**Kick-off: twin-hull surface drone for measuring lake water**

We are a start-up. Three lake authorities will test our water readings next season, so they need working craft, not demonstrators. The drone carries two probes through a lake and records chlorophyll and oil readings. We'll build 12 a year.

**Use**
- Cruise at 1.2 m/s for 2 hours, drawing 130 W on average. Our chargers suit 14.8 V lithium packs.
- Turn on the spot and hold station.
- Carry up to 3 kg of further sensors.
- The operator steers from shore with a bought hand controller, and must be able to cut the drives even if the autopilot hangs.

**Probes (fixed)**
- Two, each 40 mm in diameter and 171 mm long, plus a 13 mm optical tip. The head is 42 mm across. Supply is 12 V, data RS-485, plug M12 on top.
- Optics at least 40 mm under water, in undisturbed flow, with depth set by hand.

**Handling**
- Fits an estate car assembled: 1,400 x 1,000 x 450 mm.
- At most 25 kg ready to run, without extra sensors. Any one lifting point takes 250 N.
- Batteries change on the shore without tools or loose parts.
- Set down on a shore, it stands on its hulls, not on probes or drives. The drives survive a 100 N sideways knock.
- A shore stand holds the keels 550 to 750 mm up.

**Environment**
- Fresh water, full sun, 0 to 35 °C. Electronics to IP67.
- One hole in a hull must not capsize it or wet a battery.

**Money and maker**
- €6,000 a craft in parts and labour, without probes and controller. €4,000 for all tooling.
- The maker is a small plastics and sheet-metal workshop. It has no laminating room, and two people do the assembly.

## Design

I start with weight, because it sets the waterline. My budget is 17.5 kg, but thick plastic hulls and dense foam could bring it to 21 kg, so I size for 21. With 3 kg of sensors that is 24 x 9.81 = 235 N, which one lifting point must carry.

Speed sets the length. A displacement hull meets its wave hump near 1.25 x √L. At 0.9 m that is 1.19 m/s, just under the cruise speed. At 1.2 m it is 1.37 m/s. I take 1,200 mm hulls with their centre planes 720 mm apart, which leaves room inside the 1,000 mm limit for the screws on the outer sides.

That spacing lets me carry weight high. Each hull has about 0.125 m² of waterplane, so 2 x 0.125 x 0.36² / 0.021 gives a metacentric radius of 1.5 m. The batteries can sit near the deck, out of the bilge.

**Steering and power without a rudder**

A rudder does nothing at rest, and the craft must turn on the spot. Two thrusters do both jobs: 31 N ahead on one side and astern on the other gives 2 x 31 x 0.36 = 22 N m. If drag is a twentieth of the loaded weight, cruising needs 12 N of the 62 N available.

I buy ducted thrusters complete, in left and right hand. Their flooded motors drive the propeller directly and run in water-lubricated bushes, so there is no gearbox or shaft seal. At 0.02 N m per ampere the rated 0.22 N m takes 11 A and the 0.32 N m peak takes 16 A. The 25 A fuse, 30 A relay and 30 A speed controller cover that.

One central battery would send those currents through plugs between the hulls. I put a 14.8 V, 20 Ah pack in each hull instead. Only an eight-core cable with 2 A M12 plugs runs from each hull to the middle, for logic supply, relay coil, throttle and monitoring. Diodes there keep the packs apart.

The motor lead must enter the hull somewhere. A gland in the stern's underside would always be submerged. I lead the cable up a wet tube to an M16 gland 228 mm above the keel, 100 mm above the estimated waterline at the thrusters. The gland sits under the hatch, where two spanners reach it, so a thruster can be changed without opening the hull's seam.

**A 1.2 m hull for little tooling money**

Laminate is out. A metal mould for a hollow hull this long would swallow the tooling budget, and a printed hull would need several cross seams under water. I form each hull as two ASA halves joined on the centre plane. Four shells come from two mirrored moulds, and ASA stands the sun.

Only the moulded outside of a formed sheet is exact. So I mill a rebate 5.2 mm deep into each rim, leaving 2.5 mm of wall, and lay 10 mm laser-cut ABS frames across the seam in it. Two 3 mm ABS bulkheads locate there by tongues. Elsewhere their edges lie in 1.5 mm of polyurethane, which takes up uneven wall.

The bulkheads make three rooms. Foam fills 6.5 L of each hull, half of it under the battery. The folded 1.5 mm aluminium tray has its underside 130 mm above the keel. It hangs in blind sockets in the bulkheads and also cools the speed controller. Between 20 and 0 °C the ASA shrinks about 0.4 mm more than the tray over 300 mm, and the front socket leaves 0.5 mm.

Under the stern each hull narrows to a skeg, with the thruster behind it below an overhang. A printed nylon pad, bonded across the seam, takes four M4 screws in blind inserts, so no screw passes through the skin.

**A hatch without screws to drop in the lake**

Screws get lost, and hinged latches are more parts to buy and seal. I use a sliding cover. It is laid on 13 mm forward and pushed aft; ten lugs run under 20° ramps and click behind 0.5 mm humps. The gasket presses with about 90 N, so closing takes roughly 90 x tan(20° + 14° of friction) = 60 N. The gasket sits on a liner that stands still in the mouth while the cover slides over it, so it isn't wiped. The 68 mm mouth passes the 58 mm pack. Lifted off, the cover could still slide into the lake, so about 170 mm of cord ties it to the coaming through an eye in each, outside the gasket. That lets it lie on its back on the aft deck, clear of the pack.

Coaming, liner and cover are sintered PA12. At 24 sets a year they need no mould, but their pores must be closed. The epoxy sealer for them and for the nylon boxes isn't in the model yet, and has to be specified before release.

**Joining the hulls and hanging the probes**

Tubes with separate brackets would mean many joints to align. One 4 mm sheet of 5052 aluminium, cut and folded twice on each side, gives deck, legs and handle seats. Take half the loaded craft, 120 N, at mid-span over 720 mm: 21,600 N mm. The slots leave about 190 mm of sheet, so the section modulus is 190 x 4² / 6 = 507 mm³ and the stress 43 MPa, against a yield of about 190. A 3 mm sheet would also hold, at 76 MPa, but would be 2.4 times softer.

Each leg is held by a stainless M8 knob bolt into a 14 mm aluminium rod through the hull. The rod runs in a bonded ASA post, and the screws at both ends tighten on the rod. Clamping on the plastic would lose preload as it creeps.

The probes stand 600 mm ahead of the propellers, between the hulls. Each slides in an acetal holder with clamp screws. Its head lands on a step that leaves the tip 15 mm above the keel. With the step 10 mm higher, the optics of a 17.5 kg craft would be 39 mm under water, just short of the 40. The holders hang on a 3 mm aluminium beam, which I also size for the weight of the extra sensors. Its 18 mm lip alone sees 30 x 208 / 4 / 162 = 10 MPa. Four M4 holes for those sensors run through beam and bridge together, for the bridge lies on the beam and leaves no room for a nut between them.

Two sealed nylon boxes hang under the bridge, their floors 236 mm above the keel. The front one feeds the probes 12 V through M12 plugs and logs them over RS-485. The rear one holds autopilot, receiver and modem. The controller's stop button clears a latch that drops both drive relays without the autopilot.

**Building it and getting back in**

Frames go into the outer shell first, then the bay as one unit: pad, lead tube, bulkheads and tray. Foam and posts follow, then the inner shell closes over the posts. Coaming, rods and thrusters come next, then battery and hatch. The bridge is built up on the bench and lowered between the hulls, and four knob bolts finish the joint. The stand is welded square steel tube; its side rails rise 20 mm above the keels and keep the craft from sliding off sideways.

**Against the memo**

- Size: met with the probes lowered, at 1,208 mm to the thruster tails, about 880 mm over the side screws and 398 mm to the antenna tips. Missed with a probe drawn right up, which passes the 450, so both must be clamped down for the car.
- Mass: 21 kg estimated against 25, to be weighed.
- Endurance: 2 x 14.8 x 20 = 592 Wh, or 4.5 h at 130 W. The speed and the 130 W are to be tested.
- Turning: 22 N m if the thrusters push as hard astern as ahead. To be tested, with holding station in wind.
- Payload: met. The beam sees 10 MPa at 30 N, against a yield of about 190, and four M4 holes take the further sensors.
- Probe depth: at 21 kg the water stands about 91 mm above the keel there, and the optics at most 28 mm, so they are 91 - 28 = 63 mm under or more. At 17.5 kg that falls to about 49, so a probe may then be raised off its step by 49 - 40 = 9 mm at most. To be tested. The depth is set by hand with a 2.5 mm key. Undisturbed flow between the hulls isn't shown: it needs a trial with dye, also with the thrusters running astern.
- Lifting: 250 N on one handle, to be tested, with the bridge's flex across its slots.
- Battery change: no tools, met. Loose parts: none, met, for the cover stays on its cord. The push is to be tested.
- Standing on its hulls: met on flat ground only. The ducts clear it by 3 mm, so on gravel a stone will touch them: missed there. Each keel needs a runner, its depth to be worked out from the stones on the lakes' shores; the car leaves 450 - 398 = 52 mm for it. It adds some drag.
- Knock: 100 N at the duct's foot puts 100 x 89 / 55 = 162 N on two mount screws. To be tested.
- Stand: met, keels at 655 mm.
- Shore stop, IP67, temperature and the sun on the nylon parts: to be tested.
- One hole: I estimate about 3° of heel, with water staying below the tray. To be tested. A hole at a bulkhead opens two rooms: its heel and water level, with the payload aboard, must still be worked out.
- Cost: not costed. Two forming moulds, cut sheet, printed nylon and bought thrusters serve it, but quotes must be held against the €6,000 a craft and the €4,000 for tooling.

Some weak spots remain. The craft sits stern-heavy, about 54 mm deep at the bow and 128 at the thrusters, which wets the overhang and adds drag. With all three rooms of one hull holed and the payload aboard, it won't stay upright. That hazard stays open: the end rooms need more foam, and I have yet to work out how much. The tray is sealed in for life. A box must come off the bridge before its lid opens.

**Ducts too low for gravel**

The model that follows doesn't have the runners I ask for under standing. They hold up its release, for without them a line of the memo is unmet.

design.py (build123d, millimetres) builds the pieces and their assembly, and ends with product, the parts list, where each made piece names the folder of its shop programs. Its other words: bodies: what moves as one, the first standing still; joins: how the copies of a body hold; joints: a tree, each at 0 in the pose drawn; holds_by: the pair that keeps a setting, or hand, or load; flexible: thin and springy; stops: copies that meet at the end of a range; cables: drawn only; order: each copy with the way it comes from, and how far; show: about six seconds of the product at work; comes_out: pulls right out; yearly: how many are made in a year; spec: the ratings, loads, sizes and flows of such a product; drives: what moves each axis; tools: tool points with their payload. Part 1 of 3:

FILE: design.py
"""A twin-hull surface drone that measures lake water, on its shore stand with its hand controller.

x points to port, y aft, z up. The craft's sizes count from its keel, the foot of its stems and its centre plane.
"""
import functools
import math

from build123d import *


M3_CLEAR, M4_CLEAR, M8_CLEAR, M4_SINK, M8_SINK = 3.4, 4.5, 9, 9, 17.92  # ISO 273 holes and ISO 10642 countersinks
M3_CORE, M4_CORE, M8_CORE = 2.5, 3.3, 6.8
SPRING_T = 0.5  # DIN 137 spring washers, drawn flat

LENGTH = 1200
HULL_X = 360  # centre plane of each hull
WALL = 3
DRAFT = 1  # deck, keel and ends fall away from the seam
DECK_BOW, SHEER = 240, 1.1  # the deck's height at the bow, and its rise aft in degrees
STEM_RAKE, TRANSOM_RAKE, STEM_FOOT = 8.5, 3, -2
EDGE_R, LEDGE_R, COVE_R = 10, 6, 1
SIDE_TOP = 250  # height at which the sides stand upright
LINES = [(0, 10, 13), (200, 33, 31), (400, 53, 47), (600, 67, 58), (800, 74, 63), (1000, 71, 60), (1200, 62, 52)]  # y, half breadth at the top, at the keel
OVERHANG = 100  # underside of the stern
SKEG_FROM, SKEG_END, SKEG_CUT = 865, 1098, 42
BOND, BED = 0.15, 1.5  # glue line between cut faces; bed of polyurethane against the shells' free inside, which suits any wall from 2 to 4
RIM_WALL, REBATE = 2.5, 5.2  # a rebate milled inside each shell's rim seats the frames
TONGUE_W, TONGUE_SEAT = 28, (4, 14.2)  # it runs deeper for the bulkheads' tongues: length, depth
SEAT = RIM_WALL + BOND
BULKHEAD_T, BAY_FROM, BAY_TO = 3, 558, 858  # battery bay
FRAME_T, FRAME_DEPTH = 10, 10  # frames behind the seam
BOW_FOAM = (230, 430, 120, 30)  # from y, to y, height, half breadth in the middle
BAY_FOAM = (562, 838, 112, 54)  # fills the bilge under the tray
STERN_FOAM = (870, 1020, 135, 42)
BOW_FOAM_TAPER, BAY_FOAM_TAPER, STERN_FOAM_TAPER = 4, 1.5, -10
SOCKET_AT, VENT_AT = (830, 195), (760, 224)  # y, z on the inboard side
FITTING_HOLE = 12.5  # for M12 fittings
BREATHER_D, BREATHER_X = 8, 25  # a notch in each bulkhead's head airs the end room, and drains it when the hull lies on its deck
TRUNK_D, TRUNK_BORE, TRUNK_R, TRUNK_Z, TRUNK_SOCKET = 20, 14, 35, 228, 15  # the motor lead's tube lies 90 above the waterline
HEAD_D, HEAD_L, HEAD_SOCKET, HEAD_BREAK = 30, 22, 10, 0.5  # the trunk's head brings the gland out under the hatch
GLAND_THREAD, GLAND_PITCH, GLAND_SEAL_T, GLAND_SQUEEZE = 16, 1.5, 1.5, 0.3  # each gland stands on an EPDM washer
PAD_W, PAD_L, PAD_T, PAD_LAP_W, PAD_PLAY = 66, 78, 8, 50, 0.4
PAD_SLOT_W, PAD_SLOT_L = 22, 52  # across the seam

# Hatch
HATCH_Y = 715
COVER_L, COVER_W, COVER_TOP, COVER_RIM, COVER_BEVEL, COVER_WALL = 300, 95, 22, 5.5, 8, 3
OPENING_L, OPENING_W, OPENING_R = 274, 74, 3
MOUTH_L, MOUTH_W, MOUTH_Y, MOUTH_RIM = 258, 68, -4, 6.5
COAMING_FLANGE, COAMING_TOP, COAMING_FOOT, COVER_PLAY = 4.5, 11, -4, 0.5
HATCH_GASKET_T, HATCH_GASKET_W, HATCH_SQUEEZE = 6, 5, 2  # squeezed by a third, and drawn at its free height, into coaming and liner
LINER_T, LINER_SPIGOT, LINER_RIBS, LINER_PLAY = 2, 9, 4, 0.3  # the liner carries the gasket, and stands still while the cover slides on it
BARB, BARB_L, BARB_H, BARB_Y = 0.8, 5, 2.5, 78  # four barbs keep the liner in the cover
BARB_ARM_L, BARB_ARM_T, BARB_ARM_H, BARB_ROOT = 15, 1.2, 8, 3  # each springs aside on an arm that lies between two of the coaming's catches
LUGS, LUG_PITCH, LUG_REACH, LUG_T, LUG_CREST, LUG_LEAD = 5, 60, 3.5, 2.5, 4.5, 1.3  # inside each side of the cover
LATCH_TRAVEL, RAMP, CATCH_LEAD, DETENT = 13, 20, 1.5, 0.5  # pushed aft, each lug runs down a catch's ramp and clicks in behind its hump
HUMP_L, HUMP_PLAY = 1.2, 0.4  # the hump's back stands at 45 degrees: the cover opens when it is pressed down and forward
COVER_EYE, COAMING_EYE, TETHER_D, TETHER_BORE, TETHER_LUG = (-10, 156, 9.5), (10, 156, 6), 2, 2.4, 4  # a cord ties the cover to its coaming, aft of the gasket

# Battery bay
TRAY_T, TRAY_R, TRAY_W, TRAY_H, TRAY_LOW, TRAY_Z = 1.5, 1.5, 66, 56, 20, 130
TRAY_TAB_L, TRAY_TAB_H, TRAY_SLIDE, TRAY_PLAY = 7, 10, 0.5, 0.25  # its ends lie in sockets in the bulkheads; the front one slides as the hull grows and shrinks
POCKET, POCKET_WALL, POCKET_LAP = (TRAY_W + 2 * TRAY_PLAY, TRAY_TAB_H + 2 * TRAY_PLAY, TRAY_TAB_L + TRAY_SLIDE), 2, 6  # of these sockets
TRAY_FROM, TRAY_TO, POCKET_Z = BAY_FROM + POCKET_WALL, BAY_TO - POCKET_WALL, TRAY_Z + POCKET[1] / 2
BILGE_SENSOR, BILGE_SENSOR_AT = (14, 24, 8), (-22, 18)  # x and z on the aft bulkhead, where the bilge gathers
BATTERY, BATTERY_Y = (58, 160, 100), 666
CHOCK_H, CHOCK_T, CHOCK_TENON, CHOCK_PLAY = 40, 10, 30, 0.5
CHOCK_YS = [BATTERY_Y + end * (BATTERY[1] / 2 + CHOCK_PLAY + CHOCK_T / 2) for end in (-1, 1)]
STRAP_W, STRAP_T, STRAP_Z = 25, 1.2, 48  # top of its slots above the tray's floor
ESC, ESC_Y = (24, 46, 10), 788
PCB_T, PCB_CORNER, PCB_HOLE, STANDOFF_H = 1.6, 3, 3.2, 60
POWER_BOARD, POWER_HOLES, POWER_Y = (58, 84), (49, 75), 798
POWER_PLUGS = {"battery": (0, -35), "drive": (19, 3), "link": (23, -20), "throttle": (24, 24), "bilge": (-24, 27)}

# Bridge
BRIDGE_T, BRIDGE_R = 4, 5
BRIDGE_Y, BRIDGE_L, BRIDGE_TOP = 715, 560, 308
BRIDGE_HALF, TOE = 241, 1.9  # half width of the top at mid-length; the folds close in aft with the hulls
SHOULDER, SHOULDER_ANGLE = 38, 45
SKIRT_Z, LEG_Z, LEG_W, LEG_R, SKIRT_R = 244, 172, 85, 12, 20
SLOT_X, SLOT_Y, SLOT_L, SLOT_W, EYE_D = 150, 708, 366, 75, 95
PIN_U, PIN_Z, SPARE_U = 238, 190, -378  # leg bolts from mid-length, their height, the capped third station
POSTS = {0: (20, 13, 9), -1: (28, 18, 14.25), 1: (28, 18, 14.25)}  # spare, front, rear: diameter, hole in the skins, bore
POST_REACH, POST_SUNK, POST_PLAY, POST_BREAK = 2.5, 0.4, 0.3, 0.5
BOSS_D, CONE_D, CONE_H, CAP_D, CAP_T, CAP_SPIGOT = 45, 40, 3.5, 46, 3, 8.4
ROD_D, ROD_HEAD_D, ROD_HEAD_T, ROD_TAP, ROD_DRILL, ROD_BREAK = 14, 20, 4, 23, 27, 0.5
KNOB_D, KNOB_T, KNOB_NECK_D, KNOB_H, KNOB_SEAT_D, KNOB_SEAT_T, KNOB_SHANK, KNOB_RELIEF = 24, 6, 11, 20, 15, 2, 20, (6.2, 3)
SEAL_D, SEAL_T, SEAL_SQUEEZE, CUP_H = 22, 2, 0.4, 5
HANDLE_L, HANDLE_W, HANDLE_H, HANDLE_GRIP, HANDLE_FOOT, HANDLE_PITCH, HANDLE_FLOOR = 184, 28, 50, 15, 29, 155, 10

# Probes
BEAM_T, BEAM_R, BEAM_HALF, BEAM_FROM, BEAM_TO, BEAM_LIP = 3, 4, 212, 498, 598, 18
BEAM_WINDOW = (SLOT_W + 5, 520, 578)  # width, from y, to y: it leaves the middle slot open
BEAM_STUD = (0, 511)
SENSOR_Y = 536
SENSOR_HOLES = [(x, SENSOR_Y + y) for x in (-60, 60) for y in (-10, 10)]  # for further sensors, through beam and bridge
PROBE_Y, PROBE_D, PROBE_L, PROBE_TOPS = 556, 40, 171, (304, 257)  # heads of the port and the starboard probe
HOLDER_D, HOLDER_L, HOLDER_BORE, HOLDER_PCD, HOLDER_TAP, HOLDER_DRILL, HOLDER_BREAK = 58, 121, 40.2, 51, 10, 12, 0.8
HOLDER_CLAMPS = [(90, 8), (0, 42), (180, 42)]  # angle, height: the side screws steady a raised probe; the aft one clamps at every setting
PROBE_HEAD_D, PROBE_HEAD_T, PROBE_FLATS = 42, 3, 39.5  # the head's flats pass the side screws
HOLDER_SEAM = 0.6  # the seam down a holder's front is a V-groove
HOLDER_SINK_D, HOLDER_SINK = 42.4, 105  # a loosened probe drops onto the floor of the counterbore, its optics 49 under water or more
BEAM_SUNK = [(s * SLOT_X + a * 46, PROBE_Y + b * 17) for s in (-1, 1) for a in (-1, 1) for b in (-1, 1)]

# Boxes under the bridge
BOX_W, BOX_H, BOX_WALL, BOX_RIM, BOX_CORNER, LID_T, LID_BEVEL = 210, 64, 3, 9, 7, 4, 1.5
LOGGER_BOX_Y, LOGGER_BOX_L, PILOT_BOX_Y, PILOT_BOX_L = 671, 138, 866, 120
SIDE_SCREW_PITCH, SCREW_LAND = 88, 1.8  # each lid has two more screws on each long side, and the logger's one on each end
LID_HOLE, LID_RECESS_D, LID_RECESS = 3.8, 6.5, 2  # the lids' M3 button heads lie sunk on flat seats, and float 0.4 each way to find their inserts
GASKET_T, GROOVE_DEPTH = 4, 2.7  # foam, squeezed by a third
HANGER_X, LOGGER_HANGERS, PILOT_HANGERS = 90, (624, 694), (832, 900)  # y of the sunk and of the domed screws
PORT_Z, LINK_X, LINK_Z = 30, 55, 42  # height of the sockets in a box; the glands of the link between the boxes
GLAND_SEAT, BOX_VENT_X = (17.5, 0.5), 70  # the spot face under a gland; the breathers stand out of the rain between the slots
PROBE_PORTS = (-70, 70, -12)  # x of the port probe's, the starboard probe's and the spare socket
SERVICE_Y, SWITCH_Y, DATA_Y = 637, 674, 715
ANTENNA_Y, ANTENNA_L, HULL_PLUG_Y = 857, 132, 900
MAST, MAST_H, MAST_SCREWS, GNSS_D, GNSS_H = (24, 38), 62, 24, 70, 14
BOSS_H = 9  # under boards and plate
LOGGER_BOARD, LOGGER_HOLES = (130, 76), (120, 66)
LOGGER_PLUGS = {"port probe": (-48, -22), "spare": (-12, -22), "starboard probe": (48, -22), "link": (44, 24), "switch": (26, 24), "data": (-22, 30), "service": (-2, 31)}
SUPPLY_BOARD, SUPPLY_HOLES, SUPPLY_X = (54, 80), (45, 71), -59
SUPPLY_PLUGS = {"port": (0, 33), "starboard": (0, 23), "link": (0, -33), "pilot": (22, 1.25), "watch": (14, 0), "stop": (-21, -22)}
PLATE, PLATE_HOLES, PLATE_X, PLATE_T = (118, 82), (108, 72), 31, 1.5  # it passes between the lid's side screws
AUTOPILOT, AUTOPILOT_AT, DAMPER_T = (82, 50, 16), (24, -15), 3
RECEIVER, RECEIVER_AT, MODEM, MODEM_AT = (42, 26, 10), (6, 28), (46, 28, 12), (56, 27)

# Thruster, a bought unit: z runs aft along its axis from the tip of the nose, y points up
THRUSTER_Y, THRUSTER_Z, THRUSTER_L = 1100, 45, 108  # the duct stays 3 above the keel
POD_D, POD_WALL, NOSE_L, BASE_END, WEB = 36, 2.5, 22, 40, (33, 37)
DUCT_D, DUCT_BORE, DUCT_FROM, DUCT_TO, TAIL_FROM = 84, 72, 38, 86, 70.5
ARM_TIP, ARM_TAB, ARM_SCREW_Z, ARM_SEAT = 39, 8, 42.5, 41
FLANGE_W, FLANGE_T, FLANGE_FROM, FLANGE_TO, FLANGE_TOP = 62, 4, 2, 78, OVERHANG - PAD_T - THRUSTER_Z
PYLON_W, PYLON_FROM, PYLON_FOOT, PYLON_SLOT = 24, 21, 40, 11
MOUNT_X, MOUNT_Z, LEAD_Z, LEAD_D, FAIRING_TOP = 24, (8, 31), 27, 7.5, FLANGE_TOP - FLANGE_T - 2
SPARE_MOUNT = (7, 62)  # angle from the level and z of the spare mounting holes in the duct's sides
NOSE_SCREW_R, NOSE_SEAT = 12.5, 17
TUBE_D, TUBE_END, BUSH_D, BUSH_L = 11, 59, 7, 5
STATOR_D, STATOR_FROM, STATOR_TO = 24, 41, 58
BELL_D, BELL_BORE, BELL_FROM, BELL_END = 30, 25, 40.5, 65
END_PLAY = 0.1
SHAFT_D, SHAFT_SEAT_D, SHAFT_FROM, SHAFT_SHOULDER = 4.96, 4, 24, TUBE_END + 1 + END_PLAY
COLLAR_D, COLLAR_L = 11, 6
COLLAR_Z = WEB[0] - 1 - END_PLAY - COLLAR_L
PROP_D, PROP_PITCH, BLADES, BLADE_Z, HUB_FROM, HUB_END = 70, 60, 3, 57, BASE_END + 1, 69
BLADE_ROWS = [(16, 18, 2.8), (23, 25, 2.3), (29, 28, 1.9), (36, 24, 1.5)]  # radius, chord, thickness

# Shore stand and hand controller
TUBE, TUBE_WALL, TUBE_R, LOW_TUBE, FOOT_T = 20, 1.5, 2, 15, 3
KEEL_Z, STAND_W, STAND_L, LOW_RAIL_Z = 655, 955, 720, 45  # width and length between the tubes' centres
STAND_LEG, TOP_RAIL = (TUBE, KEEL_Z + TUBE / 2 - FOOT_T, (0, 45)), (TUBE, STAND_L, (45, 45))  # size, length, mitres
CROSS_BAR, LOW_RAIL, VENT_D = (TUBE, STAND_W - TUBE, (0, 0), True), (LOW_TUBE, STAND_L - TUBE, (0, 0), True), 4  # vented
STAND_AT, STAND_TURN = (-31, 665), -1.8
CONTROLLER_AT, CONTROLLER_TURN, CONTROLLER_TILT = (144, 746), 13.5, 12.5
GRIP_END, GRIP_DEPTH = 90, 43
CONTROLLER_FACE = GRIP_END * math.sin(math.radians(CONTROLLER_TILT)) + GRIP_DEPTH * math.cos(math.radians(CONTROLLER_TILT))

SIDES = (1, -1)  # port, starboard
CRAFT = Location((0, 0, KEEL_Z))
BRIDGE_UNDER = BRIDGE_TOP - BRIDGE_T
BOX_Z = BRIDGE_UNDER - LID_T - BOX_H
ON_FLOOR = (Align.CENTER, Align.CENTER, Align.MIN)
HANGING = (Align.CENTER, Align.CENTER, Align.MAX)
MOUNTS = [(hand * MOUNT_X, z) for hand in SIDES for z in MOUNT_Z]


def tan(degrees):
    return math.tan(math.radians(degrees))


def at(point, axis=(0, 0, 1), across=None):
    """The place whose z points along axis."""
    return Location(Plane(origin=point, x_dir=across, z_dir=axis))


def corners(pitch, x=0):
    """Four holes on a rectangle."""
    return [(x + a * pitch[0] / 2, b * pitch[1] / 2) for a in (-1, 1) for b in (-1, 1)]


def outline(points, plane=Plane.XZ, radius=0):
    """A closed polygon; on the XZ plane it is the half section of a round piece."""
    with BuildSketch(plane) as sketch:
        with BuildLine():
            Polyline(*points, close=True)
        make_face()
        if radius:
            fillet(sketch.vertices(), radius)
    return sketch.sketch


# ---------------------------------------------------------------- hull lines

def breadth(y, z):
    """Half breadth of a hull: a fair curve through LINES, tucked in toward the keel."""
    top, keel = (sum(row[k] * math.prod((y - o[0]) / (row[0] - o[0]) for o in LINES if o is not row) for row in LINES) for k in (1, 2))
    return top - (top - keel) * (1 - z / SIDE_TOP) ** 2


def skeg(y, z):
    """Half breadth under the overhang, where the hull narrows toward the thruster."""
    run = (y - SKEG_FROM) / (SKEG_END - SKEG_FROM)
    return breadth(y, z) - SKEG_CUT * (2 * run + run ** 2) / 3


def deck(y):
    return DECK_BOW + y * tan(SHEER)


def normal(y, z, hand):
    """Outward normal of a hull's +x (hand 1) or -x side."""
    return Vector(hand, breadth(y - 0.5, z) - breadth(y + 0.5, z), breadth(y, z - 0.5) - breadth(y, z + 0.5)).normalized()


def profile(inset):
    """Corners of the side view, inset all round: forefoot, heel of the transom, its top, stemhead."""
    def stem(z):
        return STEM_FOOT + z * tan(STEM_RAKE) + inset / math.cos(math.radians(STEM_RAKE))

    def transom(z):
        return LENGTH - (deck(LENGTH) - z) * tan(TRANSOM_RAKE) - inset

    head, tail = deck(stem(DECK_BOW)) - inset, deck(LENGTH) - inset
    return [(stem(inset), inset), (transom(inset), inset), (transom(tail), deck(transom(tail)) - inset), (stem(head), deck(stem(head)) - inset)]


def rebate_outline():
    """The wall of the rebate in a shell's rim: x aft, y up."""
    foot, heel, tail, head = profile(RIM_WALL)
    step, ledge = SKEG_END - RIM_WALL, OVERHANG + RIM_WALL
    points = [foot, (step, RIM_WALL), (step, ledge), (heel[0] + OVERHANG * tan(TRANSOM_RAKE), ledge), tail, head]
    with BuildSketch() as sketch:
        Polygon(*points, align=None)
        for point, radius in zip(points, (EDGE_R, EDGE_R, 2 * RIM_WALL, LEDGE_R, EDGE_R, EDGE_R)):
            fillet(sketch.vertices().sort_by_distance(point)[0], radius - RIM_WALL)
    return sketch.sketch


def flank(half_breadth, y0, y1, z1, inset, back):
    """A solid lofted through three waterlines."""
    stations = [y0 + (y1 - y0) * k / 12 for k in range(13)]
    with BuildPart() as part:
        for z in (-10, (z1 - 10) / 2, z1):
            with BuildSketch(Plane.XY.offset(z)):
                with BuildLine():
                    points = [(half_breadth(y, z) - inset, y) for y in stations]
                    add(Edge.make_spline(points, parameters=stations))
                    Polyline(points[-1], (back, y1), (back, y0), points[0])
                make_face()
        loft()
    return part.part


def drafted(side_view):
    """A prism across the hull; side_view gives its corners from how far the draft has moved them."""
    with BuildPart() as part:
        loft([outline(side_view(x * tan(DRAFT)), Plane.YZ.offset(x)) for x in (-10, 90)], ruled=True)
    return part.part


@functools.cache
def hull_body(inset):
    """The +x half of a hull as a solid that runs 10 past the seam: its skin, or the room inset from it."""
    def on_ledge(edge):
        box = edge.bounding_box()
        return box.max.X > -5 and abs(box.min.Z - OVERHANG - inset) < 2 and box.size.Z < 3

    def on_knuckle(edge):
        return abs(edge.center().Y - SKEG_FROM) < 5 and edge.bounding_box().size.Y < 10

    ahead, astern = SKEG_FROM - 40, LENGTH + 30
    with BuildPart() as fin:
        add(flank(skeg, ahead - 20, SKEG_END + 15, OVERHANG + 27, inset, -30))
        add(drafted(lambda d: [(ahead - 30, -20), (SKEG_END - inset - d, -20), (SKEG_END - inset - d, SIDE_TOP), (ahead - 30, SIDE_TOP)]), mode=Mode.INTERSECT)
    with BuildPart() as step:
        add(drafted(lambda d: [(ahead, -5), (astern, -5), (astern, OVERHANG + inset + d), (ahead, OVERHANG + inset + d)]))
        add(fin.part, mode=Mode.SUBTRACT)
    with BuildPart() as body:
        add(flank(breadth, -20, LENGTH + 20, SIDE_TOP + 30, inset, -20))
        add(drafted(lambda d: profile(inset + d)), mode=Mode.INTERSECT)
        add(step.part, mode=Mode.SUBTRACT)
        fillet([e for e in body.edges() if e.bounding_box().max.X > -5 and not on_ledge(e) and not on_knuckle(e)], EDGE_R - inset)
        fillet([e for e in body.edges() if on_ledge(e) and (e.center().Y > LENGTH - 20 or e.center().X > 60)], LEDGE_R - inset)
        fillet([e for e in body.edges() if on_ledge(e) and e.center().Y < SKEG_END + 5 and e.center().X < skeg(e.center().Y, OVERHANG) - inset + 4], max(COVE_R, inset))
    return body.part


FOLD = Location((BRIDGE_HALF, BRIDGE_Y, BRIDGE_TOP), (0, 0, TOE))  # port fold of the bridge: x outboard, y along the fold
HATCH = Location((0, HATCH_Y, deck(HATCH_Y)), (SHEER, 0, 0))
THRUSTER = at((0, THRUSTER_Y, THRUSTER_Z), (0, 1, 0), (-1, 0, 0))
PAD = Location((0, THRUSTER_Y + (FLANGE_FROM + FLANGE_TO) / 2, OVERHANG))
TONGUE_SEATS = [place for y in (BAY_FROM - BULKHEAD_T / 2, BAY_TO + BULKHEAD_T / 2)  # in the side view, y pointing into the hull
                for place in (Location((y, RIM_WALL)), Location((y, deck(y) - RIM_WALL), 180 + SHEER))]
ELBOW_END = THRUSTER_Y + LEAD_Z - TRUNK_R
TRUNK_L = ELBOW_END - BAY_TO + HEAD_SOCKET
PIN_WAY = Vector(1, tan(TOE), 0).normalized()


def pin(end):
    """On the port side's front (-1) or rear (1) leg bolt, or its spare station (0): the leg's outer face and the hull's inboard and outboard skin."""
    points = [(FOLD * Location((SHOULDER, end * PIN_U if end else SPARE_U, PIN_Z - BRIDGE_TOP))).position]
    for hand in (-1, 1):
        point = points[0]
        for _ in range(5):
            point += PIN_WAY * (HULL_X + hand * breadth(point.Y, PIN_Z) - point.X)
        points.append(point)
    return points


def lean(end, hand):
    """By how many degrees the inboard (-1) or outboard skin is out of square to a leg bolt."""
    return normal(pin(end)[1 if hand < 0 else 2].Y, PIN_Z, hand).get_angle(PIN_WAY * hand)


def seat_height(end):
    """How far the seat of a station's outer washer stands off the skin."""
    return CONE_H if end < 0 else 0


def post_steps(end):
    """A post's inboard end, its two shoulders and its outboard end, from the inboard skin. The outboard shoulder is its stop."""
    span, radius = (pin(end)[2] - pin(end)[1]).length, POSTS[end][0] / 2
    steps = (-POST_REACH if end else POST_SUNK, WALL + 0.5 + radius * tan(lean(end, -1)), span - WALL - BOND - radius * tan(lean(end, 1)), span + seat_height(end) - POST_SUNK)
    return [round(z, 1) for z in steps]


def rod_length(end):
    """A rod stands out of the hull, so that its outer screw tightens on metal."""
    return round((pin(end)[2] - pin(end)[0]).length + seat_height(end) + SEAL_T - SEAL_SQUEEZE, 1)


def shell_holes(outboard):
    """Mouth, outward axis and diameter of each hole in the side of a +x shell."""
    hand = 1 if outboard else -1
    mouths = {end: pin(end)[2 if outboard else 1] for end in POSTS}
    holes = [(Vector(hand * (p.X - HULL_X), p.Y, p.Z), Vector(PIN_WAY.X, hand * PIN_WAY.Y, 0), POSTS[end][1]) for end, p in mouths.items()]
    fittings = [] if outboard else [SOCKET_AT, VENT_AT]
    return holes + [(Vector(breadth(y, z), y, z), normal(y, z, 1), FITTING_HOLE) for y, z in fittings]


# ---------------------------------------------------------------- hull pieces

@functools.cache
def bare_shell():
    """The +x half of a hull, rebated, and trimmed for the hatch and the thruster pad."""
    skin, room = hull_body(0), hull_body(WALL)
    with BuildPart() as part:
        add(skin)
        add(room, mode=Mode.SUBTRACT)
        split(bisect_by=Plane.YZ)
        with BuildSketch(Plane(HATCH)):
            RectangleRounded(OPENING_W, OPENING_L, OPENING_R)
        extrude(amount=10, both=True, mode=Mode.SUBTRACT)
        with BuildSketch(Plane(PAD)):
            RectangleRounded(PAD_SLOT_W, PAD_SLOT_L, OPENING_R)
        extrude(amount=2 * WALL, both=True, mode=Mode.SUBTRACT)
        with BuildSketch(Plane.YZ):
            with Locations(*[place * Pos(0, 3) for place in TONGUE_SEATS]):
                SlotCenterToCenter(TONGUE_SEAT[0], 6)
        extrude(amount=TONGUE_SEAT[1], both=True, mode=Mode.SUBTRACT)
        extrude(Plane.YZ * rebate_outline(), amount=REBATE, both=True, mode=Mode.SUBTRACT)
    return part.part


@functools.cache
def shell(outboard, hand=1):
    """One half of a hull: hand 1 lies on the +x side of its seam."""
    source = bare_shell() if hand > 0 else shell(outboard)
    with BuildPart() as part:
        if hand < 0:
            mirror(source, about=Plane.YZ)
        else:
            add(source)
            for mouth, axis, d in shell_holes(outboard):
                with Locations(at(mouth, axis)):
                    Cylinder(d / 2, 4 * WALL, mode=Mode.SUBTRACT)
    return part.part


def make_port_outer_shell():
    return shell(True)


def make_port_inner_shell():
    return shell(False, -1)


def make_starboard_outer_shell():
    return shell(True, -1)


def make_starboard_inner_shell():
    return shell(False)


def make_bow_frame():  # laps the seam round the bow, and is notched for the tray's tab
    aft, deep = BAY_FROM - BULKHEAD_T, SEAT + FRAME_DEPTH
    with BuildPart() as part:
        with BuildSketch():
            for inset, end, radius, mode in ((SEAT, aft, EDGE_R - SEAT, Mode.ADD), (deep, aft - FRAME_DEPTH, 6, Mode.SUBTRACT)):
                foot, _, _, head = profile(inset)
                with BuildSketch(mode=mode) as ring:
                    Polygon(foot, (end, inset), (end, deck(end) - inset), head, align=None)
                    fillet(ring.vertices().sort_by(Axis.X)[:2 if inset == SEAT else 4], radius)
            with Locations((BAY_FROM, TRAY_Z + TRAY_TAB_H / 2)):
                RectangleRounded(2 * (TRAY_TAB_L + 1.5), 2 * TRAY_TAB_H, 3, mode=Mode.SUBTRACT)
        extrude(amount=FRAME_T)
    return part.part


def make_skeg_frame():  # laps the seam along the skeg, and round its root up to the thruster pad
    fore, deep = BAY_TO + BULKHEAD_T, SEAT + FRAME_DEPTH
    floor, heel, pad = OVERHANG + SEAT, SKEG_END - SEAT, PAD.position.Y - PAD_L / 2 - BOND
    with BuildPart() as part:
        with BuildSketch() as sketch:
            Polygon((fore, SEAT), (heel, SEAT), (heel, floor), (pad, floor), (pad, floor + FRAME_DEPTH), (heel - FRAME_DEPTH, floor + FRAME_DEPTH), (heel - FRAME_DEPTH, deep), (fore, deep), align=None)
            fillet(sketch.vertices().sort_by_distance((heel, floor))[0], SEAT)
            fillet([v for v in sketch.vertices() if v.X > fore + 1 and v.Y < deep + 1], EDGE_R - SEAT)
        extrude(amount=FRAME_T)
    return part.part


def make_stern_frame():  # laps the seam along the aft deck and down the transom to the thruster pad
    fore, deep = BAY_TO + BULKHEAD_T, SEAT + FRAME_DEPTH
    floor, pad_end = OVERHANG + SEAT, PAD.position.Y + PAD_L / 2 + 0.5
    top, inner_top = profile(SEAT)[2], profile(deep)[2]
    foot = (top[0] - (top[1] - floor) * tan(TRANSOM_RAKE), floor)
    with BuildPart() as part:
        with BuildSketch() as sketch:
            Polygon((fore, deck(fore) - deep), inner_top, (pad_end, floor), foot, top, (fore, deck(fore) - SEAT), align=None)
            fillet([v for v in sketch.vertices() if v.X > pad_end + 1], EDGE_R - SEAT)
        extrude(amount=FRAME_T)
    return part.part


def make_keel_strip():  # laps the seam between the bulkheads, and spaces them
    with BuildPart() as part:
        with BuildSketch():
            Rectangle(BAY_TO - BAY_FROM, FRAME_DEPTH, align=(Align.CENTER, Align.MIN))
        extrude(amount=FRAME_T)
    return part.part


def round_pocket(distance):
    """An outline at a distance round the pocket that takes an end of the tray."""
    with BuildSketch() as sketch:
        RectangleRounded(POCKET[0] + 2 * distance, POCKET[1] + 2 * distance, distance)
    return sketch.sketch


def make_tray_socket():  # a blind pocket that is bonded into a bulkhead's window, and shuts it
    with BuildPart() as part:
        extrude(round_pocket(POCKET_WALL), amount=-POCKET[2])
        chamfer(part.faces().sort_by(Axis.Z)[0].edges(), 0.6)
        extrude(round_pocket(POCKET_WALL + POCKET_LAP), amount=POCKET_WALL)
        with Locations((0, 0, POCKET_WALL)):
            Box(*POCKET, align=HANGING, mode=Mode.SUBTRACT)
        chamfer(part.faces().sort_by(Axis.Z)[-1].inner_wires()[0].edges(), 0.5)
    return part.part


def bulkhead(y, trunk):
    """A watertight web whose front face stands at y. Two tongues locate it in the rebate, and its edge is bedded on the skin all round."""
    inset = WALL + BED
    low, high = inset, deck(y) - inset

    def side(z):
        return min(breadth(y, z), breadth(y + BULKHEAD_T, z)) - inset

    fall = side(high) * tan(DRAFT)
    with BuildPart() as part:
        with BuildSketch() as sketch:
            with BuildLine():
                for hand in SIDES:
                    arc = ThreePointArc(*[(hand * side(z), z) for z in (low + fall, (low + high) / 2, high - fall)])
                    Line((0, low), arc @ 0)
                    Line(arc @ 1, (0, high))
            make_face()
            fillet([v for v in sketch.vertices() if abs(v.X) > 1], EDGE_R - inset)
            with Locations((0, deck(y) / 2)):
                Rectangle(TONGUE_W, deck(y) - 2 * SEAT)
            with Locations((BREATHER_X, high)):
                Circle(BREATHER_D / 2, mode=Mode.SUBTRACT)
            with Locations((0, POCKET_Z)):
                add(round_pocket(POCKET_WALL + TRAY_PLAY), mode=Mode.SUBTRACT)
            if trunk:
                with Locations((0, TRUNK_Z)):
                    Circle(TRUNK_D / 2 + BOND, mode=Mode.SUBTRACT)
        extrude(amount=BULKHEAD_T)
    return part.part


def make_fore_bulkhead():
    return bulkhead(BAY_FROM - BULKHEAD_T, False)


def make_aft_bulkhead():
    return bulkhead(BAY_TO, True)


def foam_block(size, taper):
    """A wedge of closed-cell foam."""
    half, middle = (size[1] - size[0]) / 2, size[3]
    with BuildPart() as part:
        with BuildSketch():
            Polygon(*[(hand * (middle + y * tan(taper)), y) for hand, y in ((1, -half), (1, half), (-1, half), (-1, -half))], align=None)
        extrude(amount=size[2] / 2, both=True)
    return part.part


def make_bow_foam():
    return foam_block(BOW_FOAM, BOW_FOAM_TAPER)


def make_bay_foam():
    return foam_block(BAY_FOAM, BAY_FOAM_TAPER)


def make_stern_foam():
    return foam_block(STERN_FOAM, STERN_FOAM_TAPER)


def post(end):
    """A tube through the hull. Its spigots are bonded in the holes of both skins, whatever their thickness, and dowel the shells together."""
    (d, hole, bore), (start, inner, outer, finish) = POSTS[end], post_steps(end)
    r, spigot = bore / 2, (hole - POST_PLAY) / 2
    with BuildPart() as part:
        revolve(outline([(r + POST_BREAK, start), (spigot - POST_BREAK, start), (spigot, start + POST_BREAK), (spigot, inner), (d / 2, inner), (d / 2, outer), (spigot, outer),
                         (spigot, finish - POST_BREAK), (spigot - POST_BREAK, finish), (r + POST_BREAK, finish), (r, finish - POST_BREAK), (r, start + POST_BREAK)]), Axis.Z)
    return part.part


def make_spare_post():
    return post(0)


def make_front_post():
    return post(-1)


def make_rear_post():
    return post(1)


def make_lead_trunk():  # wet inside; the lead is pushed through it and sealed by a gland in the bay
    with BuildPart() as part:
        with BuildSketch():
            Circle(TRUNK_D / 2)
            Circle(TRUNK_BORE / 2, mode=Mode.SUBTRACT)
        extrude(amount=TRUNK_L)
    return part.part


def make_trunk_head():  # cemented over the trunk's end and onto the bulkhead; its turned face seats the washer of the M16x1.5 gland
    with BuildPart() as part:
        Cylinder(HEAD_D / 2, HEAD_L, align=ON_FLOOR)
        Cylinder(GLAND_THREAD / 2, HEAD_L, align=ON_FLOOR, mode=Mode.SUBTRACT)
        Cylinder(TRUNK_D / 2 + BOND / 2, HEAD_SOCKET, align=ON_FLOOR, mode=Mode.SUBTRACT)
        rims = part.edges().filter_by(GeomType.CIRCLE).group_by(Axis.Z)
        chamfer([rims[0].sort_by(SortBy.RADIUS)[0], rims[-1].sort_by(SortBy.RADIUS)[-1]], HEAD_BREAK)
    return part.part


def make_thruster_pad():  # slides into the slot across the seam, and is bonded on the shells' moulded outside; no screw passes the skin
    y, z = THRUSTER_Y + LEAD_Z - PAD.position.Y, TRUNK_Z - OVERHANG
    socket = at((0, y - TRUNK_R, z), (0, -1, 0))
    with BuildPart() as part:
        with BuildSketch(Plane.XY.offset(-PAD_T)):
            RectangleRounded(PAD_W, PAD_L, 7)
        extrude(amount=PAD_T - BOND / 2)
        with BuildSketch(Plane.XY.offset(-1)):
            RectangleRounded(PAD_SLOT_W - 2 * PAD_PLAY, PAD_SLOT_L - 2 * PAD_PLAY, OPENING_R)
        extrude(amount=1 + WALL + BED)
        with BuildSketch(Plane.XY.offset(WALL + BED)):
            RectangleRounded(PAD_LAP_W, PAD_L, 7)
        extrude(amount=3)
        with Locations(socket * Pos(0, 0, -2)):
            Cylinder(TRUNK_D / 2 + 3, TRUNK_SOCKET + 2, align=ON_FLOOR)
        for d, foot, mode in ((TRUNK_D, 0, Mode.ADD), (TRUNK_BORE, -PAD_T, Mode.SUBTRACT)):  # the lead's elbow
            with BuildLine(Plane.YZ):
                Line((y, foot), (y, z - TRUNK_R))
                CenterArc((y - TRUNK_R, z - TRUNK_R), TRUNK_R, 0, 90)
            with BuildSketch(Plane((0, y, foot))):
                Circle(d / 2)
            sweep(mode=mode)
        with Locations(socket):
            Cylinder(TRUNK_D / 2 + BOND, TRUNK_SOCKET, align=ON_FLOOR, mode=Mode.SUBTRACT)
            with Locations((0, 0, TRUNK_SOCKET)):
                Cone(TRUNK_D / 2 + BOND, TRUNK_D / 2 + 1, 0.8, align=HANGING, mode=Mode.SUBTRACT)
        with Locations(*[(x, y - LEAD_Z + along, -PAD_T) for x, along in MOUNTS]):
            Cylinder(2.5, 7, align=ON_FLOOR, mode=Mode.SUBTRACT)
    return part.part


def slant(end, hand):
    """The outward normal of the hull's skin, seen along a leg bolt from outside; x points the way it leans."""
    return Vector(tan(lean(end, hand)), 0, -1).normalized()


def leg_boss(end):
    """Stands a bridge leg off the hull, square to its bolt."""
    height = (pin(end)[1] - pin(end)[0]).length - BOND / 2
    with BuildPart() as part:
        Cylinder(BOSS_D / 2, height + 5, align=ON_FLOOR)
        chamfer(part.edges().sort_by(Axis.Z)[0], 1)
        split(bisect_by=Plane((0, 0, height), z_dir=slant(end, -1)))
        with Locations((0, 0, height - POST_REACH - BED)):  # goes over the post's spigot
            Cylinder(POSTS[end][1] / 2, height, align=ON_FLOOR, mode=Mode.SUBTRACT)
        Cylinder(ROD_D / 2 + 0.2, 3 * height, mode=Mode.SUBTRACT)
        Cylinder(ROD_HEAD_D / 2 + 0.2, ROD_HEAD_T, align=ON_FLOOR, mode=Mode.SUBTRACT)
        Cone(ROD_HEAD_D / 2 + 0.7, ROD_HEAD_D / 2 + 0.2, 0.5, align=ON_FLOOR, mode=Mode.SUBTRACT)
    return part.part


def make_front_boss():
    return leg_boss(-1)


def make_rear_boss():
    return leg_boss(1)


def make_cone_washer():  # seats the front bolt's outer screw on the slanting side
    base = Plane((0, 0, CONE_H - BOND / 2), x_dir=(0, 1, 0), z_dir=slant(-1, 1))
    with BuildPart() as part:
        for plane, d in ((base, CONE_D), (base.offset(1.2), CONE_D), (Plane((0, 0, 0), x_dir=(0, 1, 0), z_dir=(0, 0, -1)), SEAL_D + 2)):
            with BuildSketch(plane):
                Circle(d / 2)
        loft(ruled=True)
        Cylinder(POSTS[-1][1] / 2, 20, mode=Mode.SUBTRACT)
    return part.part


def make_blank_cap():  # shuts the spare station
    r = CAP_SPIGOT / 2
    with BuildPart() as part:
        revolve(outline([(0, -WALL), (r - 0.5, -WALL), (r, 0.5 - WALL), (r, 0), (CAP_D / 2, 0), (CAP_D / 2, CAP_T - 1), (CAP_D / 2 - 1, CAP_T), (0, CAP_T)]), Axis.Z)
    return part.part


def cross_rod(end):
    """Runs through a hull's post, tapped M8 at both ends: both screws tighten on it, and not on the hull."""
    length = rod_length(end)
    with BuildPart() as part:
        Cylinder(ROD_D / 2, length, align=ON_FLOOR)
        Cylinder(ROD_HEAD_D / 2, ROD_HEAD_T, align=ON_FLOOR)
        chamfer([part.edges().filter_by(GeomType.CIRCLE).sort_by(Axis.Z)[k] for k in (0, -1)], ROD_BREAK)
        for mouth in (at((0, 0, 0)), at((0, 0, length), (0, 0, -1))):
            with Locations(mouth):
                Cylinder(4, ROD_TAP, align=ON_FLOOR, mode=Mode.SUBTRACT)
                Cylinder(M8_CORE / 2, ROD_DRILL, align=ON_FLOOR, mode=Mode.SUBTRACT)
                Cone(4 + ROD_BREAK, 4, ROD_BREAK, align=ON_FLOOR, mode=Mode.SUBTRACT)
    return part.part


def make_front_rod():
    return cross_rod(-1)


def make_rear_rod():
    return cross_rod(1)


def make_knob_bolt():  # M8, with a knurled head
    relief_r, relief_l = KNOB_RELIEF[0] / 2, KNOB_RELIEF[1]
    with BuildPart() as part:
        revolve(outline([(0, -KNOB_SHANK), (3.2, -KNOB_SHANK), (4, 0.8 - KNOB_SHANK), (4, -relief_l), (relief_r, -relief_l), (relief_r, 0), (KNOB_SEAT_D / 2, 0),
                         (KNOB_SEAT_D / 2, KNOB_SEAT_T), (KNOB_NECK_D / 2, KNOB_SEAT_T), (KNOB_NECK_D / 2, KNOB_H - KNOB_T), (KNOB_D / 2, KNOB_H - KNOB_T),
                         (KNOB_D / 2, KNOB_H - 1), (KNOB_D / 2 - 1, KNOB_H), (0, KNOB_H)]), Axis.Z)
    return part.part


# ---------------------------------------------------------------- hatch and battery bay

LINER_Z = COAMING_TOP + HATCH_GASKET_T - HATCH_SQUEEZE  # the liner's underside
SKIRT_X, LUG_TOP = COVER_W / 2 - COVER_WALL, COVER_RIM + LUG_T  # inside of the cover's sides
LUG_HALF = LUG_CREST / 2 + LUG_LEAD


def round_mouth(z, outside, inside=None):
    """An outline at a distance round the hatch's mouth, or the band between two."""
    with BuildSketch(Plane.XY.offset(z)) as sketch:
        with Locations((0, MOUTH_Y)):
            for distance, mode in ((outside, Mode.ADD), (inside, Mode.SUBTRACT)):
                if distance is not None:
                    RectangleRounded(MOUTH_W + 2 * distance, MOUTH_L + 2 * distance, max(distance, 0) + 1, mode=mode)
    return sketch.sketch


def latch_row(points, x):
    """One outline, seen from the side, at each of the latches along a side of the hatch."""
    with BuildSketch(Plane.YZ.offset(x)) as sketch:
        with GridLocations(LUG_PITCH, 0, LUGS, 1):
            Polygon(*points, align=None)
    return sketch.sketch


def tether_lug(eye, foot, neck):
    """A lug behind the hatch, bored for the cover's tether; it joins cover or coaming from foot up to neck."""
    _, y, z = eye
    root, face, back, top = COVER_L / 2 - 1, y - TETHER_LUG, y + TETHER_LUG, z + TETHER_LUG
    with BuildPart() as part:
        extrude(outline([(root, foot), (back, foot), (back, top), (face, top), (face, neck), (root, neck)], Plane.YZ.offset(eye[0])), amount=TETHER_LUG / 2, both=True)
        with Locations(at(eye, (1, 0, 0))):
            Cylinder(TETHER_BORE / 2, 2 * TETHER_LUG, mode=Mode.SUBTRACT)
    return part.part


def make_coaming():
    seat, stop = -LUG_CREST / 2 - HUMP_PLAY, LUG_HALF + COVER_PLAY
    hump, low = seat - DETENT, LUG_TOP - DETENT
    tip = hump - HUMP_L - CATCH_LEAD / tan(RAMP)
    catch = [(tip, COAMING_TOP), (tip, low + CATCH_LEAD), (hump - HUMP_L, low), (hump, low), (seat, LUG_TOP), (stop, LUG_TOP),
             (stop, COAMING_FLANGE), (stop + COVER_WALL, COAMING_FLANGE), (stop + COVER_WALL, COAMING_TOP)]
    with BuildPart() as part:
        with BuildSketch(Plane.XY.offset(-2)):
            RectangleRounded(COVER_W, COVER_L, 5)
        extrude(amount=COAMING_FLANGE + 2)
        add(tether_lug(COAMING_EYE, -2, COAMING_FLANGE))
        camber = BOND / 2 - 60 * tan(DRAFT)
        extrude(outline([(-60, camber), (0, BOND / 2), (60, camber), (60, -3), (-60, -3)]), amount=COVER_L, both=True, mode=Mode.SUBTRACT)
        extrude(round_mouth(COAMING_FLANGE, MOUTH_RIM), amount=COAMING_TOP - COAMING_FLANGE)  # upstand
        for hand in SIDES:  # catches: ramp, hump, seat and stop
            extrude(latch_row(catch, hand * MOUTH_W / 2), amount=SKIRT_X - COVER_PLAY - MOUTH_W / 2, dir=(hand, 0, 0))
        with BuildSketch(Plane.XY.offset(COAMING_FOOT)):  # spigot
            RectangleRounded(OPENING_W - 1.2, OPENING_L - 1.2, OPENING_R)
        extrude(amount=COAMING_FLANGE - COAMING_FOOT)
        chamfer(part.faces().sort_by(Axis.Z)[0].edges(), 0.6)
        extrude(round_mouth(0, 0), amount=20, both=True, mode=Mode.SUBTRACT)
        chamfer(part.faces().sort_by(Axis.Z)[-1].inner_wires()[0].edges(), 0.3)
    return part.part


def make_hatch_gasket():  # soft closed-cell foam, stuck under the liner; it presses with about 90 N in all
    with BuildPart() as part:
        extrude(round_mouth(0, HATCH_GASKET_W, 0), amount=HATCH_GASKET_T)
    return part.part


def make_hatch_liner():  # its spigot stands in the mouth, so the gasket is pressed straight down and never wiped
    with BuildPart() as part:
        extrude(round_mouth(0, -LINER_PLAY, -LINER_PLAY - LINER_T), amount=-LINER_SPIGOT)
        chamfer(part.faces().sort_by(Axis.Z)[0].outer_wire().edges(), 0.8)
        with Locations((0, MOUTH_Y)):
            with GridLocations(0, MOUTH_L / (LINER_RIBS + 1), 1, LINER_RIBS):
                Box(MOUTH_W - 2 * LINER_T, LINER_T, LINER_SPIGOT - 2, align=HANGING)
        extrude(round_mouth(0, MOUTH_RIM), amount=LINER_T)
        chamfer(part.faces().sort_by(Axis.Z)[-1].edges(), 1)
    return part.part

def make_hatch_cover():  # laid on 13 forward, where it overhangs the coaming, and pushed aft on its bevel with about 60 N until it clicks flush
    ceiling, knuckle = LINER_Z + LINER_T, COVER_TOP - COVER_BEVEL
    edge, shelf = MOUTH_W / 2 + MOUTH_RIM, LINER_Z - LINER_PLAY
    lug = [(-LUG_HALF, COVER_RIM), (LUG_HALF, COVER_RIM), (LUG_HALF, LUG_TOP - LUG_LEAD), (LUG_CREST / 2, LUG_TOP), (-LUG_CREST / 2, LUG_TOP), (-LUG_HALF, LUG_TOP - LUG_LEAD)]
    inner, chin, foot = edge + COVER_PLAY, shelf - BARB_H, shelf - BARB_ARM_H
    tip, neck, heel = BARB_Y - BARB_L / 2, BARB_Y + BARB_L / 2, BARB_Y + BARB_L / 2 + BARB_ARM_L
    barb = [(inner, shelf), (edge - BARB, shelf), (edge - BARB, shelf - 0.6), (inner, chin)]
    arm = [(tip, shelf), (tip, chin), (neck, chin), (neck + chin - foot, foot), (heel, foot), (heel, shelf)]
    root = [(edge + LINER_PLAY, ceiling), (edge + LINER_PLAY, shelf), (inner, chin), (inner, foot), (SKIRT_X + 1, foot), (SKIRT_X + 1, knuckle), (SKIRT_X - 2, ceiling)]
    with BuildPart() as room:
        with BuildSketch():
            RectangleRounded(2 * SKIRT_X, COVER_L - 2 * COVER_WALL, 4)
        extrude(amount=ceiling)
        chamfer(room.faces().sort_by(Axis.Z)[-1].edges(), ceiling - knuckle)
    with BuildPart() as part:
        with BuildSketch(Plane.XY.offset(COVER_RIM)):
            RectangleRounded(COVER_W, COVER_L, 5)
        extrude(amount=COVER_TOP - COVER_RIM)
        for hand in SIDES:
            split(bisect_by=Plane((hand * (COVER_W / 2 - COVER_BEVEL), 0, COVER_TOP), z_dir=(-hand, 0, -1)))
            split(bisect_by=Plane((0, hand * (COVER_L / 2 - COVER_BEVEL), COVER_TOP), z_dir=(0, -hand, -1)))
        add(room.part, mode=Mode.SUBTRACT)
        with BuildSketch():  # a rib joins each pair of lugs
            with GridLocations(0, LUG_PITCH, 1, LUGS - 1):
                RectangleRounded(MOUTH_W - 2, LUG_PITCH - 2 * COVER_WALL, 4)
        extrude(amount=COVER_TOP - COVER_WALL, mode=Mode.SUBTRACT)
        for hand in SIDES:  # lugs, and barbs on their arms, whose roots guide the liner
            extrude(latch_row(lug, hand * SKIRT_X), amount=LUG_REACH, dir=(-hand, 0, 0))
            for end in SIDES:
                extrude(outline([(hand * x, z) for x, z in root], Plane.XZ.offset(-end * heel)), amount=BARB_ROOT, dir=(0, end, 0))
                extrude(outline([(end * y, z) for y, z in arm], Plane.YZ.offset(hand * inner)), amount=BARB_ARM_T, dir=(hand, 0, 0))
                extrude(outline([(hand * x, z) for x, z in barb], Plane.XZ.offset(-end * tip)), amount=BARB_L, dir=(0, end, 0))
        add(tether_lug(COVER_EYE, COVER_RIM, COVER_RIM + 5))
    return part.part


def angle_section(reach, height, thickness, radius, plane):
    """A fold of 90 degrees: the flat lies on z = 0 up to its outer face at reach, and the flange rises to height."""
    start = reach - thickness - radius
    with BuildSketch(plane) as sketch:
        with BuildLine():
            CenterArc((start, thickness + radius), thickness + radius, -90, 90)
            CenterArc((start, thickness + radius), radius, -90, 90)
            Polyline((reach, thickness + radius), (reach, height), (reach - thickness, height), (reach - thickness, thickness + radius))
            Line((start, 0), (start, thickness))
        make_face()
    return sketch.sketch


def tray_floor():
    """The tray's flat between its folds, with the holes for the standoffs and the chocks' tenons; y counts along the hull."""
    with BuildSketch() as sketch:
        with Locations((0, (BAY_FROM + BAY_TO) / 2)):
            Rectangle(TRAY_W - 2 * (TRAY_T + TRAY_R), TRAY_TO - TRAY_FROM + 2 * TRAY_TAB_L)
        with Locations(*[(x, y + POWER_Y) for x, y in corners(POWER_HOLES)]):
            Circle(M3_CLEAR / 2, mode=Mode.SUBTRACT)
        with Locations(*[(0, y) for y in CHOCK_YS]):
            Rectangle(CHOCK_TENON + 2 * TRAY_PLAY, CHOCK_T + 2 * TRAY_PLAY, mode=Mode.SUBTRACT)
    return sketch.sketch


def tray_side():
    """A flange of the tray with the strap's slot, seen from the side: high along the pack, and low where the leads pass."""
    front, back, step = TRAY_FROM - TRAY_TAB_L, TRAY_TO + TRAY_TAB_L, CHOCK_YS[1] + CHOCK_T / 2
    with BuildSketch() as sketch:
        Polygon((front, 0), (back, 0), (back, TRAY_TAB_H - 1), (back - 1, TRAY_TAB_H), (TRAY_TO, TRAY_TAB_H), (TRAY_TO, TRAY_LOW), (step + TRAY_H - TRAY_LOW, TRAY_LOW), (step, TRAY_H),
                (TRAY_FROM + TRAY_SLIDE, TRAY_H), (TRAY_FROM + TRAY_SLIDE, TRAY_TAB_H), (front + 1, TRAY_TAB_H), (front, TRAY_TAB_H - 1), align=None)
        fillet([v for v in sketch.vertices() if v.Y > TRAY_TAB_H + 1], 4)
        with Locations((BATTERY_Y, TRAY_T + STRAP_Z - 2)):
            SlotOverall(STRAP_W + 5, 4, mode=Mode.SUBTRACT)
    return sketch.sketch


def make_tray():  # carries pack and power board close under the hatch, and cools the speed controller
    with BuildPart() as part:
        extrude(angle_section(TRAY_W / 2, TRAY_H + 1, TRAY_T, TRAY_R, Plane.XZ), amount=-LENGTH)
        extrude(Plane.YZ * tray_side(), amount=TRAY_W, both=True, mode=Mode.INTERSECT)
        mirror(about=Plane.YZ)
        extrude(tray_floor(), amount=TRAY_T)
    return part.part


def make_chock():  # stops one end of the pack; its tenon stands in the tray's floor
    with BuildPart() as part:
        with BuildSketch() as sketch:
            Rectangle(TRAY_W - 2 * (TRAY_T + BOND), CHOCK_H, align=(Align.CENTER, Align.MIN))
            chamfer(sketch.vertices(), 2)
            Rectangle(CHOCK_TENON, 2 * TRAY_T, align=(Align.CENTER, Align.MAX))
        extrude(amount=CHOCK_T)
    return part.part


def board(size, holes):
    with BuildPart() as part:
        with BuildSketch():
            RectangleRounded(*size, PCB_CORNER)
            with Locations(*corners(holes)):
                Circle(PCB_HOLE / 2, mode=Mode.SUBTRACT)
        extrude(amount=PCB_T)
    return part.part


def make_power_board():  # fuse and relay between battery and speed controller, and the bilge alarm
    return board(POWER_BOARD, POWER_HOLES)


def make_supply_board():  # joins the two packs through diodes, makes 5 V for the autopilot, and latches the relays off on a stop
    return board(SUPPLY_BOARD, SUPPLY_HOLES)


def make_logger_board():  # feeds the probes and stores their readings
    return board(LOGGER_BOARD, LOGGER_HOLES)


# ---------------------------------------------------------------- thruster, bought complete with its lead

def radial(angle, radius, z):
    """A place on the thruster whose z points away from its axis."""
    return Rot(0, 0, angle) * at((radius, 0, z), (1, 0, 0), (0, 0, 1))


ARM_ANGLES = (45, 135, 225, 315)


def make_duct():  # nozzle, tail cone on four vanes, pylon and mounting flange
    outer, bore, pod, top = DUCT_D / 2, DUCT_BORE / 2, POD_D / 2, FLANGE_TOP
    with BuildPart() as part:
        with BuildSketch(Plane.XZ):
            with BuildLine():
                Polyline((bore, DUCT_FROM + 8), (bore, DUCT_TO - 14), (bore + 0.8, DUCT_TO), (bore + 2.4, DUCT_TO))
                RadiusArc((bore + 2.4, DUCT_TO), (outer, DUCT_FROM + 9), 220)
                Line((outer, DUCT_FROM + 9), (outer, DUCT_FROM + 1.5))
                ThreePointArc((outer, DUCT_FROM + 1.5), (outer - 1.5, DUCT_FROM), (outer - 2.9, DUCT_FROM + 0.9))
                RadiusArc((outer - 2.9, DUCT_FROM + 0.9), (bore, DUCT_FROM + 8), 12)
            make_face()
        revolve(axis=Axis.Z)
        with BuildSketch(Plane.XZ):
            with BuildLine():
                Polyline((0, THRUSTER_L), (0, THRUSTER_L - 9), (pod - 6, TAIL_FROM + 13), (pod - POD_WALL, TAIL_FROM + 4), (pod - POD_WALL, TAIL_FROM), (pod, TAIL_FROM), (pod, TAIL_FROM + 4))
                RadiusArc((pod, TAIL_FROM + 4), (1.5, THRUSTER_L), -56)
                Line((1.5, THRUSTER_L), (0, THRUSTER_L))
            make_face()
        revolve(axis=Axis.Z)
        for angle in ARM_ANGLES:
            with BuildSketch(Plane(radial(angle, pod - 2, TAIL_FROM + 7))):
                SlotOverall(9, 2.4)
            extrude(amount=bore - pod + 3.2)
        upright = Plane((0, top - FLANGE_T, 0), x_dir=(1, 0, 0), z_dir=(0, 1, 0))
        with BuildSketch(upright):
            with Locations((0, -(FLANGE_FROM + FLANGE_TO) / 2)):
                RectangleRounded(FLANGE_W, FLANGE_TO - FLANGE_FROM, 6)
        extrude(amount=FLANGE_T)
        with BuildSketch(upright):
            with Locations((0, -(DUCT_FROM + FLANGE_TO + 2) / 2)):
                RectangleRounded(PYLON_W, FLANGE_TO - DUCT_FROM - 3, 8)
        extrude(amount=bore + 1.5 + FLANGE_T - top)
        cheek = [(top - FLANGE_T, MOUNT_Z[0]), (PYLON_FOOT, PYLON_FROM), (PYLON_FOOT, DUCT_FROM + 12), (top - FLANGE_T, DUCT_FROM + 12)]
        for hand in SIDES:  # two cheeks beside the lead's fairing carry the thrust forward to the screws
            extrude(outline(cheek, Plane.YZ.offset(hand * PYLON_W / 2)), amount=(PYLON_W - PYLON_SLOT) / 2, dir=(-hand, 0, 0))
        with BuildSketch(upright):
            with Locations(*[(x, -z) for x, z in MOUNTS]):
                Circle(M4_CLEAR / 2)
            SlotCenterToCenter(2 * LEAD_Z, PYLON_SLOT - 1, rotation=90)  # open to the front, for the lead
        extrude(amount=FLANGE_T, mode=Mode.SUBTRACT)
        for angle in ARM_ANGLES:
            with Locations(Rot(0, 0, angle) * Pos(ARM_TIP - 5, 0, DUCT_FROM - 1)):
                Box(10, ARM_TAB + 0.4, ARM_TAB + 1.5, align=ON_FLOOR, mode=Mode.SUBTRACT)
            with Locations(radial(angle, ARM_SEAT, ARM_SCREW_Z)):
                Cylinder(2.2 / 2, 8, mode=Mode.SUBTRACT)
                Cylinder(4.8 / 2, 3, align=ON_FLOOR, mode=Mode.SUBTRACT)
        with Locations(*[radial(side + hand * SPARE_MOUNT[0], outer, SPARE_MOUNT[1]) for side in (0, 180) for hand in SIDES]):
            Hole(1.5, 4)
    return part.part


def make_motor_base():  # pod with four swept arms, bearing tube, and a fairing into which the lead is potted
    pod = POD_D / 2
    with BuildPart() as part:
        with Locations((0, 0, NOSE_L)):
            Cylinder(pod, BASE_END - NOSE_L, align=ON_FLOOR)
        for angle in ARM_ANGLES:
            for radius, z, chord in ((pod - 2, WEB[0] - 1.5, 13), (ARM_TIP - 4, ARM_SCREW_Z - 0.5, 7.5)):
                with BuildSketch(Plane(radial(angle, radius, z))):
                    SlotOverall(chord, 3.6)
            loft()
            with Locations(radial(angle, ARM_TIP - 0.1, ARM_SCREW_Z)):
                Box(ARM_TAB, ARM_TAB, 2.8, align=HANGING)
                Cylinder(2.7, 10, align=HANGING)
                Cylinder(2.2 / 2, 8.8, align=HANGING, mode=Mode.SUBTRACT)
        with BuildSketch(Plane((0, pod - 3, 0), x_dir=(1, 0, 0), z_dir=(0, 1, 0))):
            with BuildLine():
                ThreePointArc((-5.2, -LEAD_Z - 1), (0, 4.8 - LEAD_Z), (5.2, -LEAD_Z - 1))
                Polyline((5.2, -LEAD_Z - 1), (1.5, 0.5 - DUCT_FROM), (-1.5, 0.5 - DUCT_FROM), (-5.2, -LEAD_Z - 1))
            make_face()
        extrude(amount=FAIRING_TOP - pod + 3)
        with Locations((0, 0, NOSE_L)):  # rooms on both sides of the web
            Cylinder(pod - POD_WALL, WEB[0] - NOSE_L, align=ON_FLOOR, mode=Mode.SUBTRACT)
        with Locations((0, 0, WEB[1])):
            Cylinder(pod - POD_WALL, BASE_END - WEB[1], align=ON_FLOOR, mode=Mode.SUBTRACT)
        revolve(outline([(0, WEB[1]), (7, WEB[1]), (7, STATOR_FROM), (TUBE_D / 2, STATOR_FROM), (TUBE_D / 2, TUBE_END), (0, TUBE_END)]), Axis.Z)
        with Locations(*[(hand * NOSE_SCREW_R, 0, NOSE_L) for hand in SIDES]):
            Cylinder(4.2, WEB[0] - NOSE_L, align=ON_FLOOR)
            Cylinder(1.5, 7, align=ON_FLOOR, mode=Mode.SUBTRACT)
        Cylinder(BUSH_D / 2, 2 * TUBE_END, mode=Mode.SUBTRACT)
    return part.part


def make_nose_cone():
    pod = POD_D / 2
    with BuildPart() as part:
        with BuildSketch(Plane.XZ):
            with BuildLine():
                RadiusArc((0, 0), (4, 1.2), -7)
                RadiusArc((4, 1.2), (pod, NOSE_L), -24)
                Polyline((pod, NOSE_L), (pod - POD_WALL - 0.2, NOSE_L), (pod - POD_WALL - 0.2, NOSE_L + 1), (pod - POD_WALL - 0.7, NOSE_L + 1.5), (pod - 4.5, NOSE_L + 1.5),
                         (pod - 4.5, NOSE_L), (7, NOSE_L), (7, 10), (0, 6), (0, 0))
            make_face()
        revolve(axis=Axis.Z)
        with Locations(*[(hand * NOSE_SCREW_R, 0, NOSE_L) for hand in SIDES]):
            Box(12, 11, 2, align=ON_FLOOR, mode=Mode.SUBTRACT)
            Cylinder(M3_CLEAR / 2, NOSE_L, align=HANGING, mode=Mode.SUBTRACT)
        with Locations(*[(hand * NOSE_SCREW_R, 0, NOSE_SEAT) for hand in SIDES]):
            Cylinder(3.7, NOSE_SEAT, align=HANGING, mode=Mode.SUBTRACT)
    return part.part


def propeller(hand):
    """Three blades of even pitch on a cup that slides over the rotor."""
    with BuildPart() as blade:
        for radius, chord, thickness in BLADE_ROWS:
            with BuildSketch(Plane((radius, 0, BLADE_Z), x_dir=(0, 1, 0), z_dir=(1, 0, 0))):
                Ellipse(chord / 2, thickness / 2, rotation=hand * math.degrees(math.atan(PROP_PITCH / (2 * math.pi * radius))))
        loft()
        with Locations((0, 0, BLADE_Z)):
            Cylinder(PROP_D / 2, 30, rotation=(0, 0, 180), mode=Mode.INTERSECT)
    with BuildPart() as part:
        with Locations((0, 0, HUB_FROM)):
            Cylinder(POD_D / 2, HUB_END - HUB_FROM, align=ON_FLOOR, rotation=(0, 0, 60))
        with PolarLocations(0, BLADES):
            add(blade.part)
        with Locations((0, 0, HUB_FROM)):
            Cylinder(BELL_D / 2, BELL_END - HUB_FROM, align=ON_FLOOR, mode=Mode.SUBTRACT)
    return part.part


def make_right_propeller():
    return propeller(1)


def make_left_propeller():
    return propeller(-1)


def make_shaft():  # runs in two water-lubricated bushes, held between rotor and collar
    r, seat = SHAFT_D / 2, SHAFT_SEAT_D / 2
    with BuildPart() as part:
        revolve(outline([(0, SHAFT_FROM), (r, SHAFT_FROM), (r, SHAFT_SHOULDER), (seat, SHAFT_SHOULDER), (seat, BELL_END), (0, BELL_END)]), Axis.Z)
    return part.part
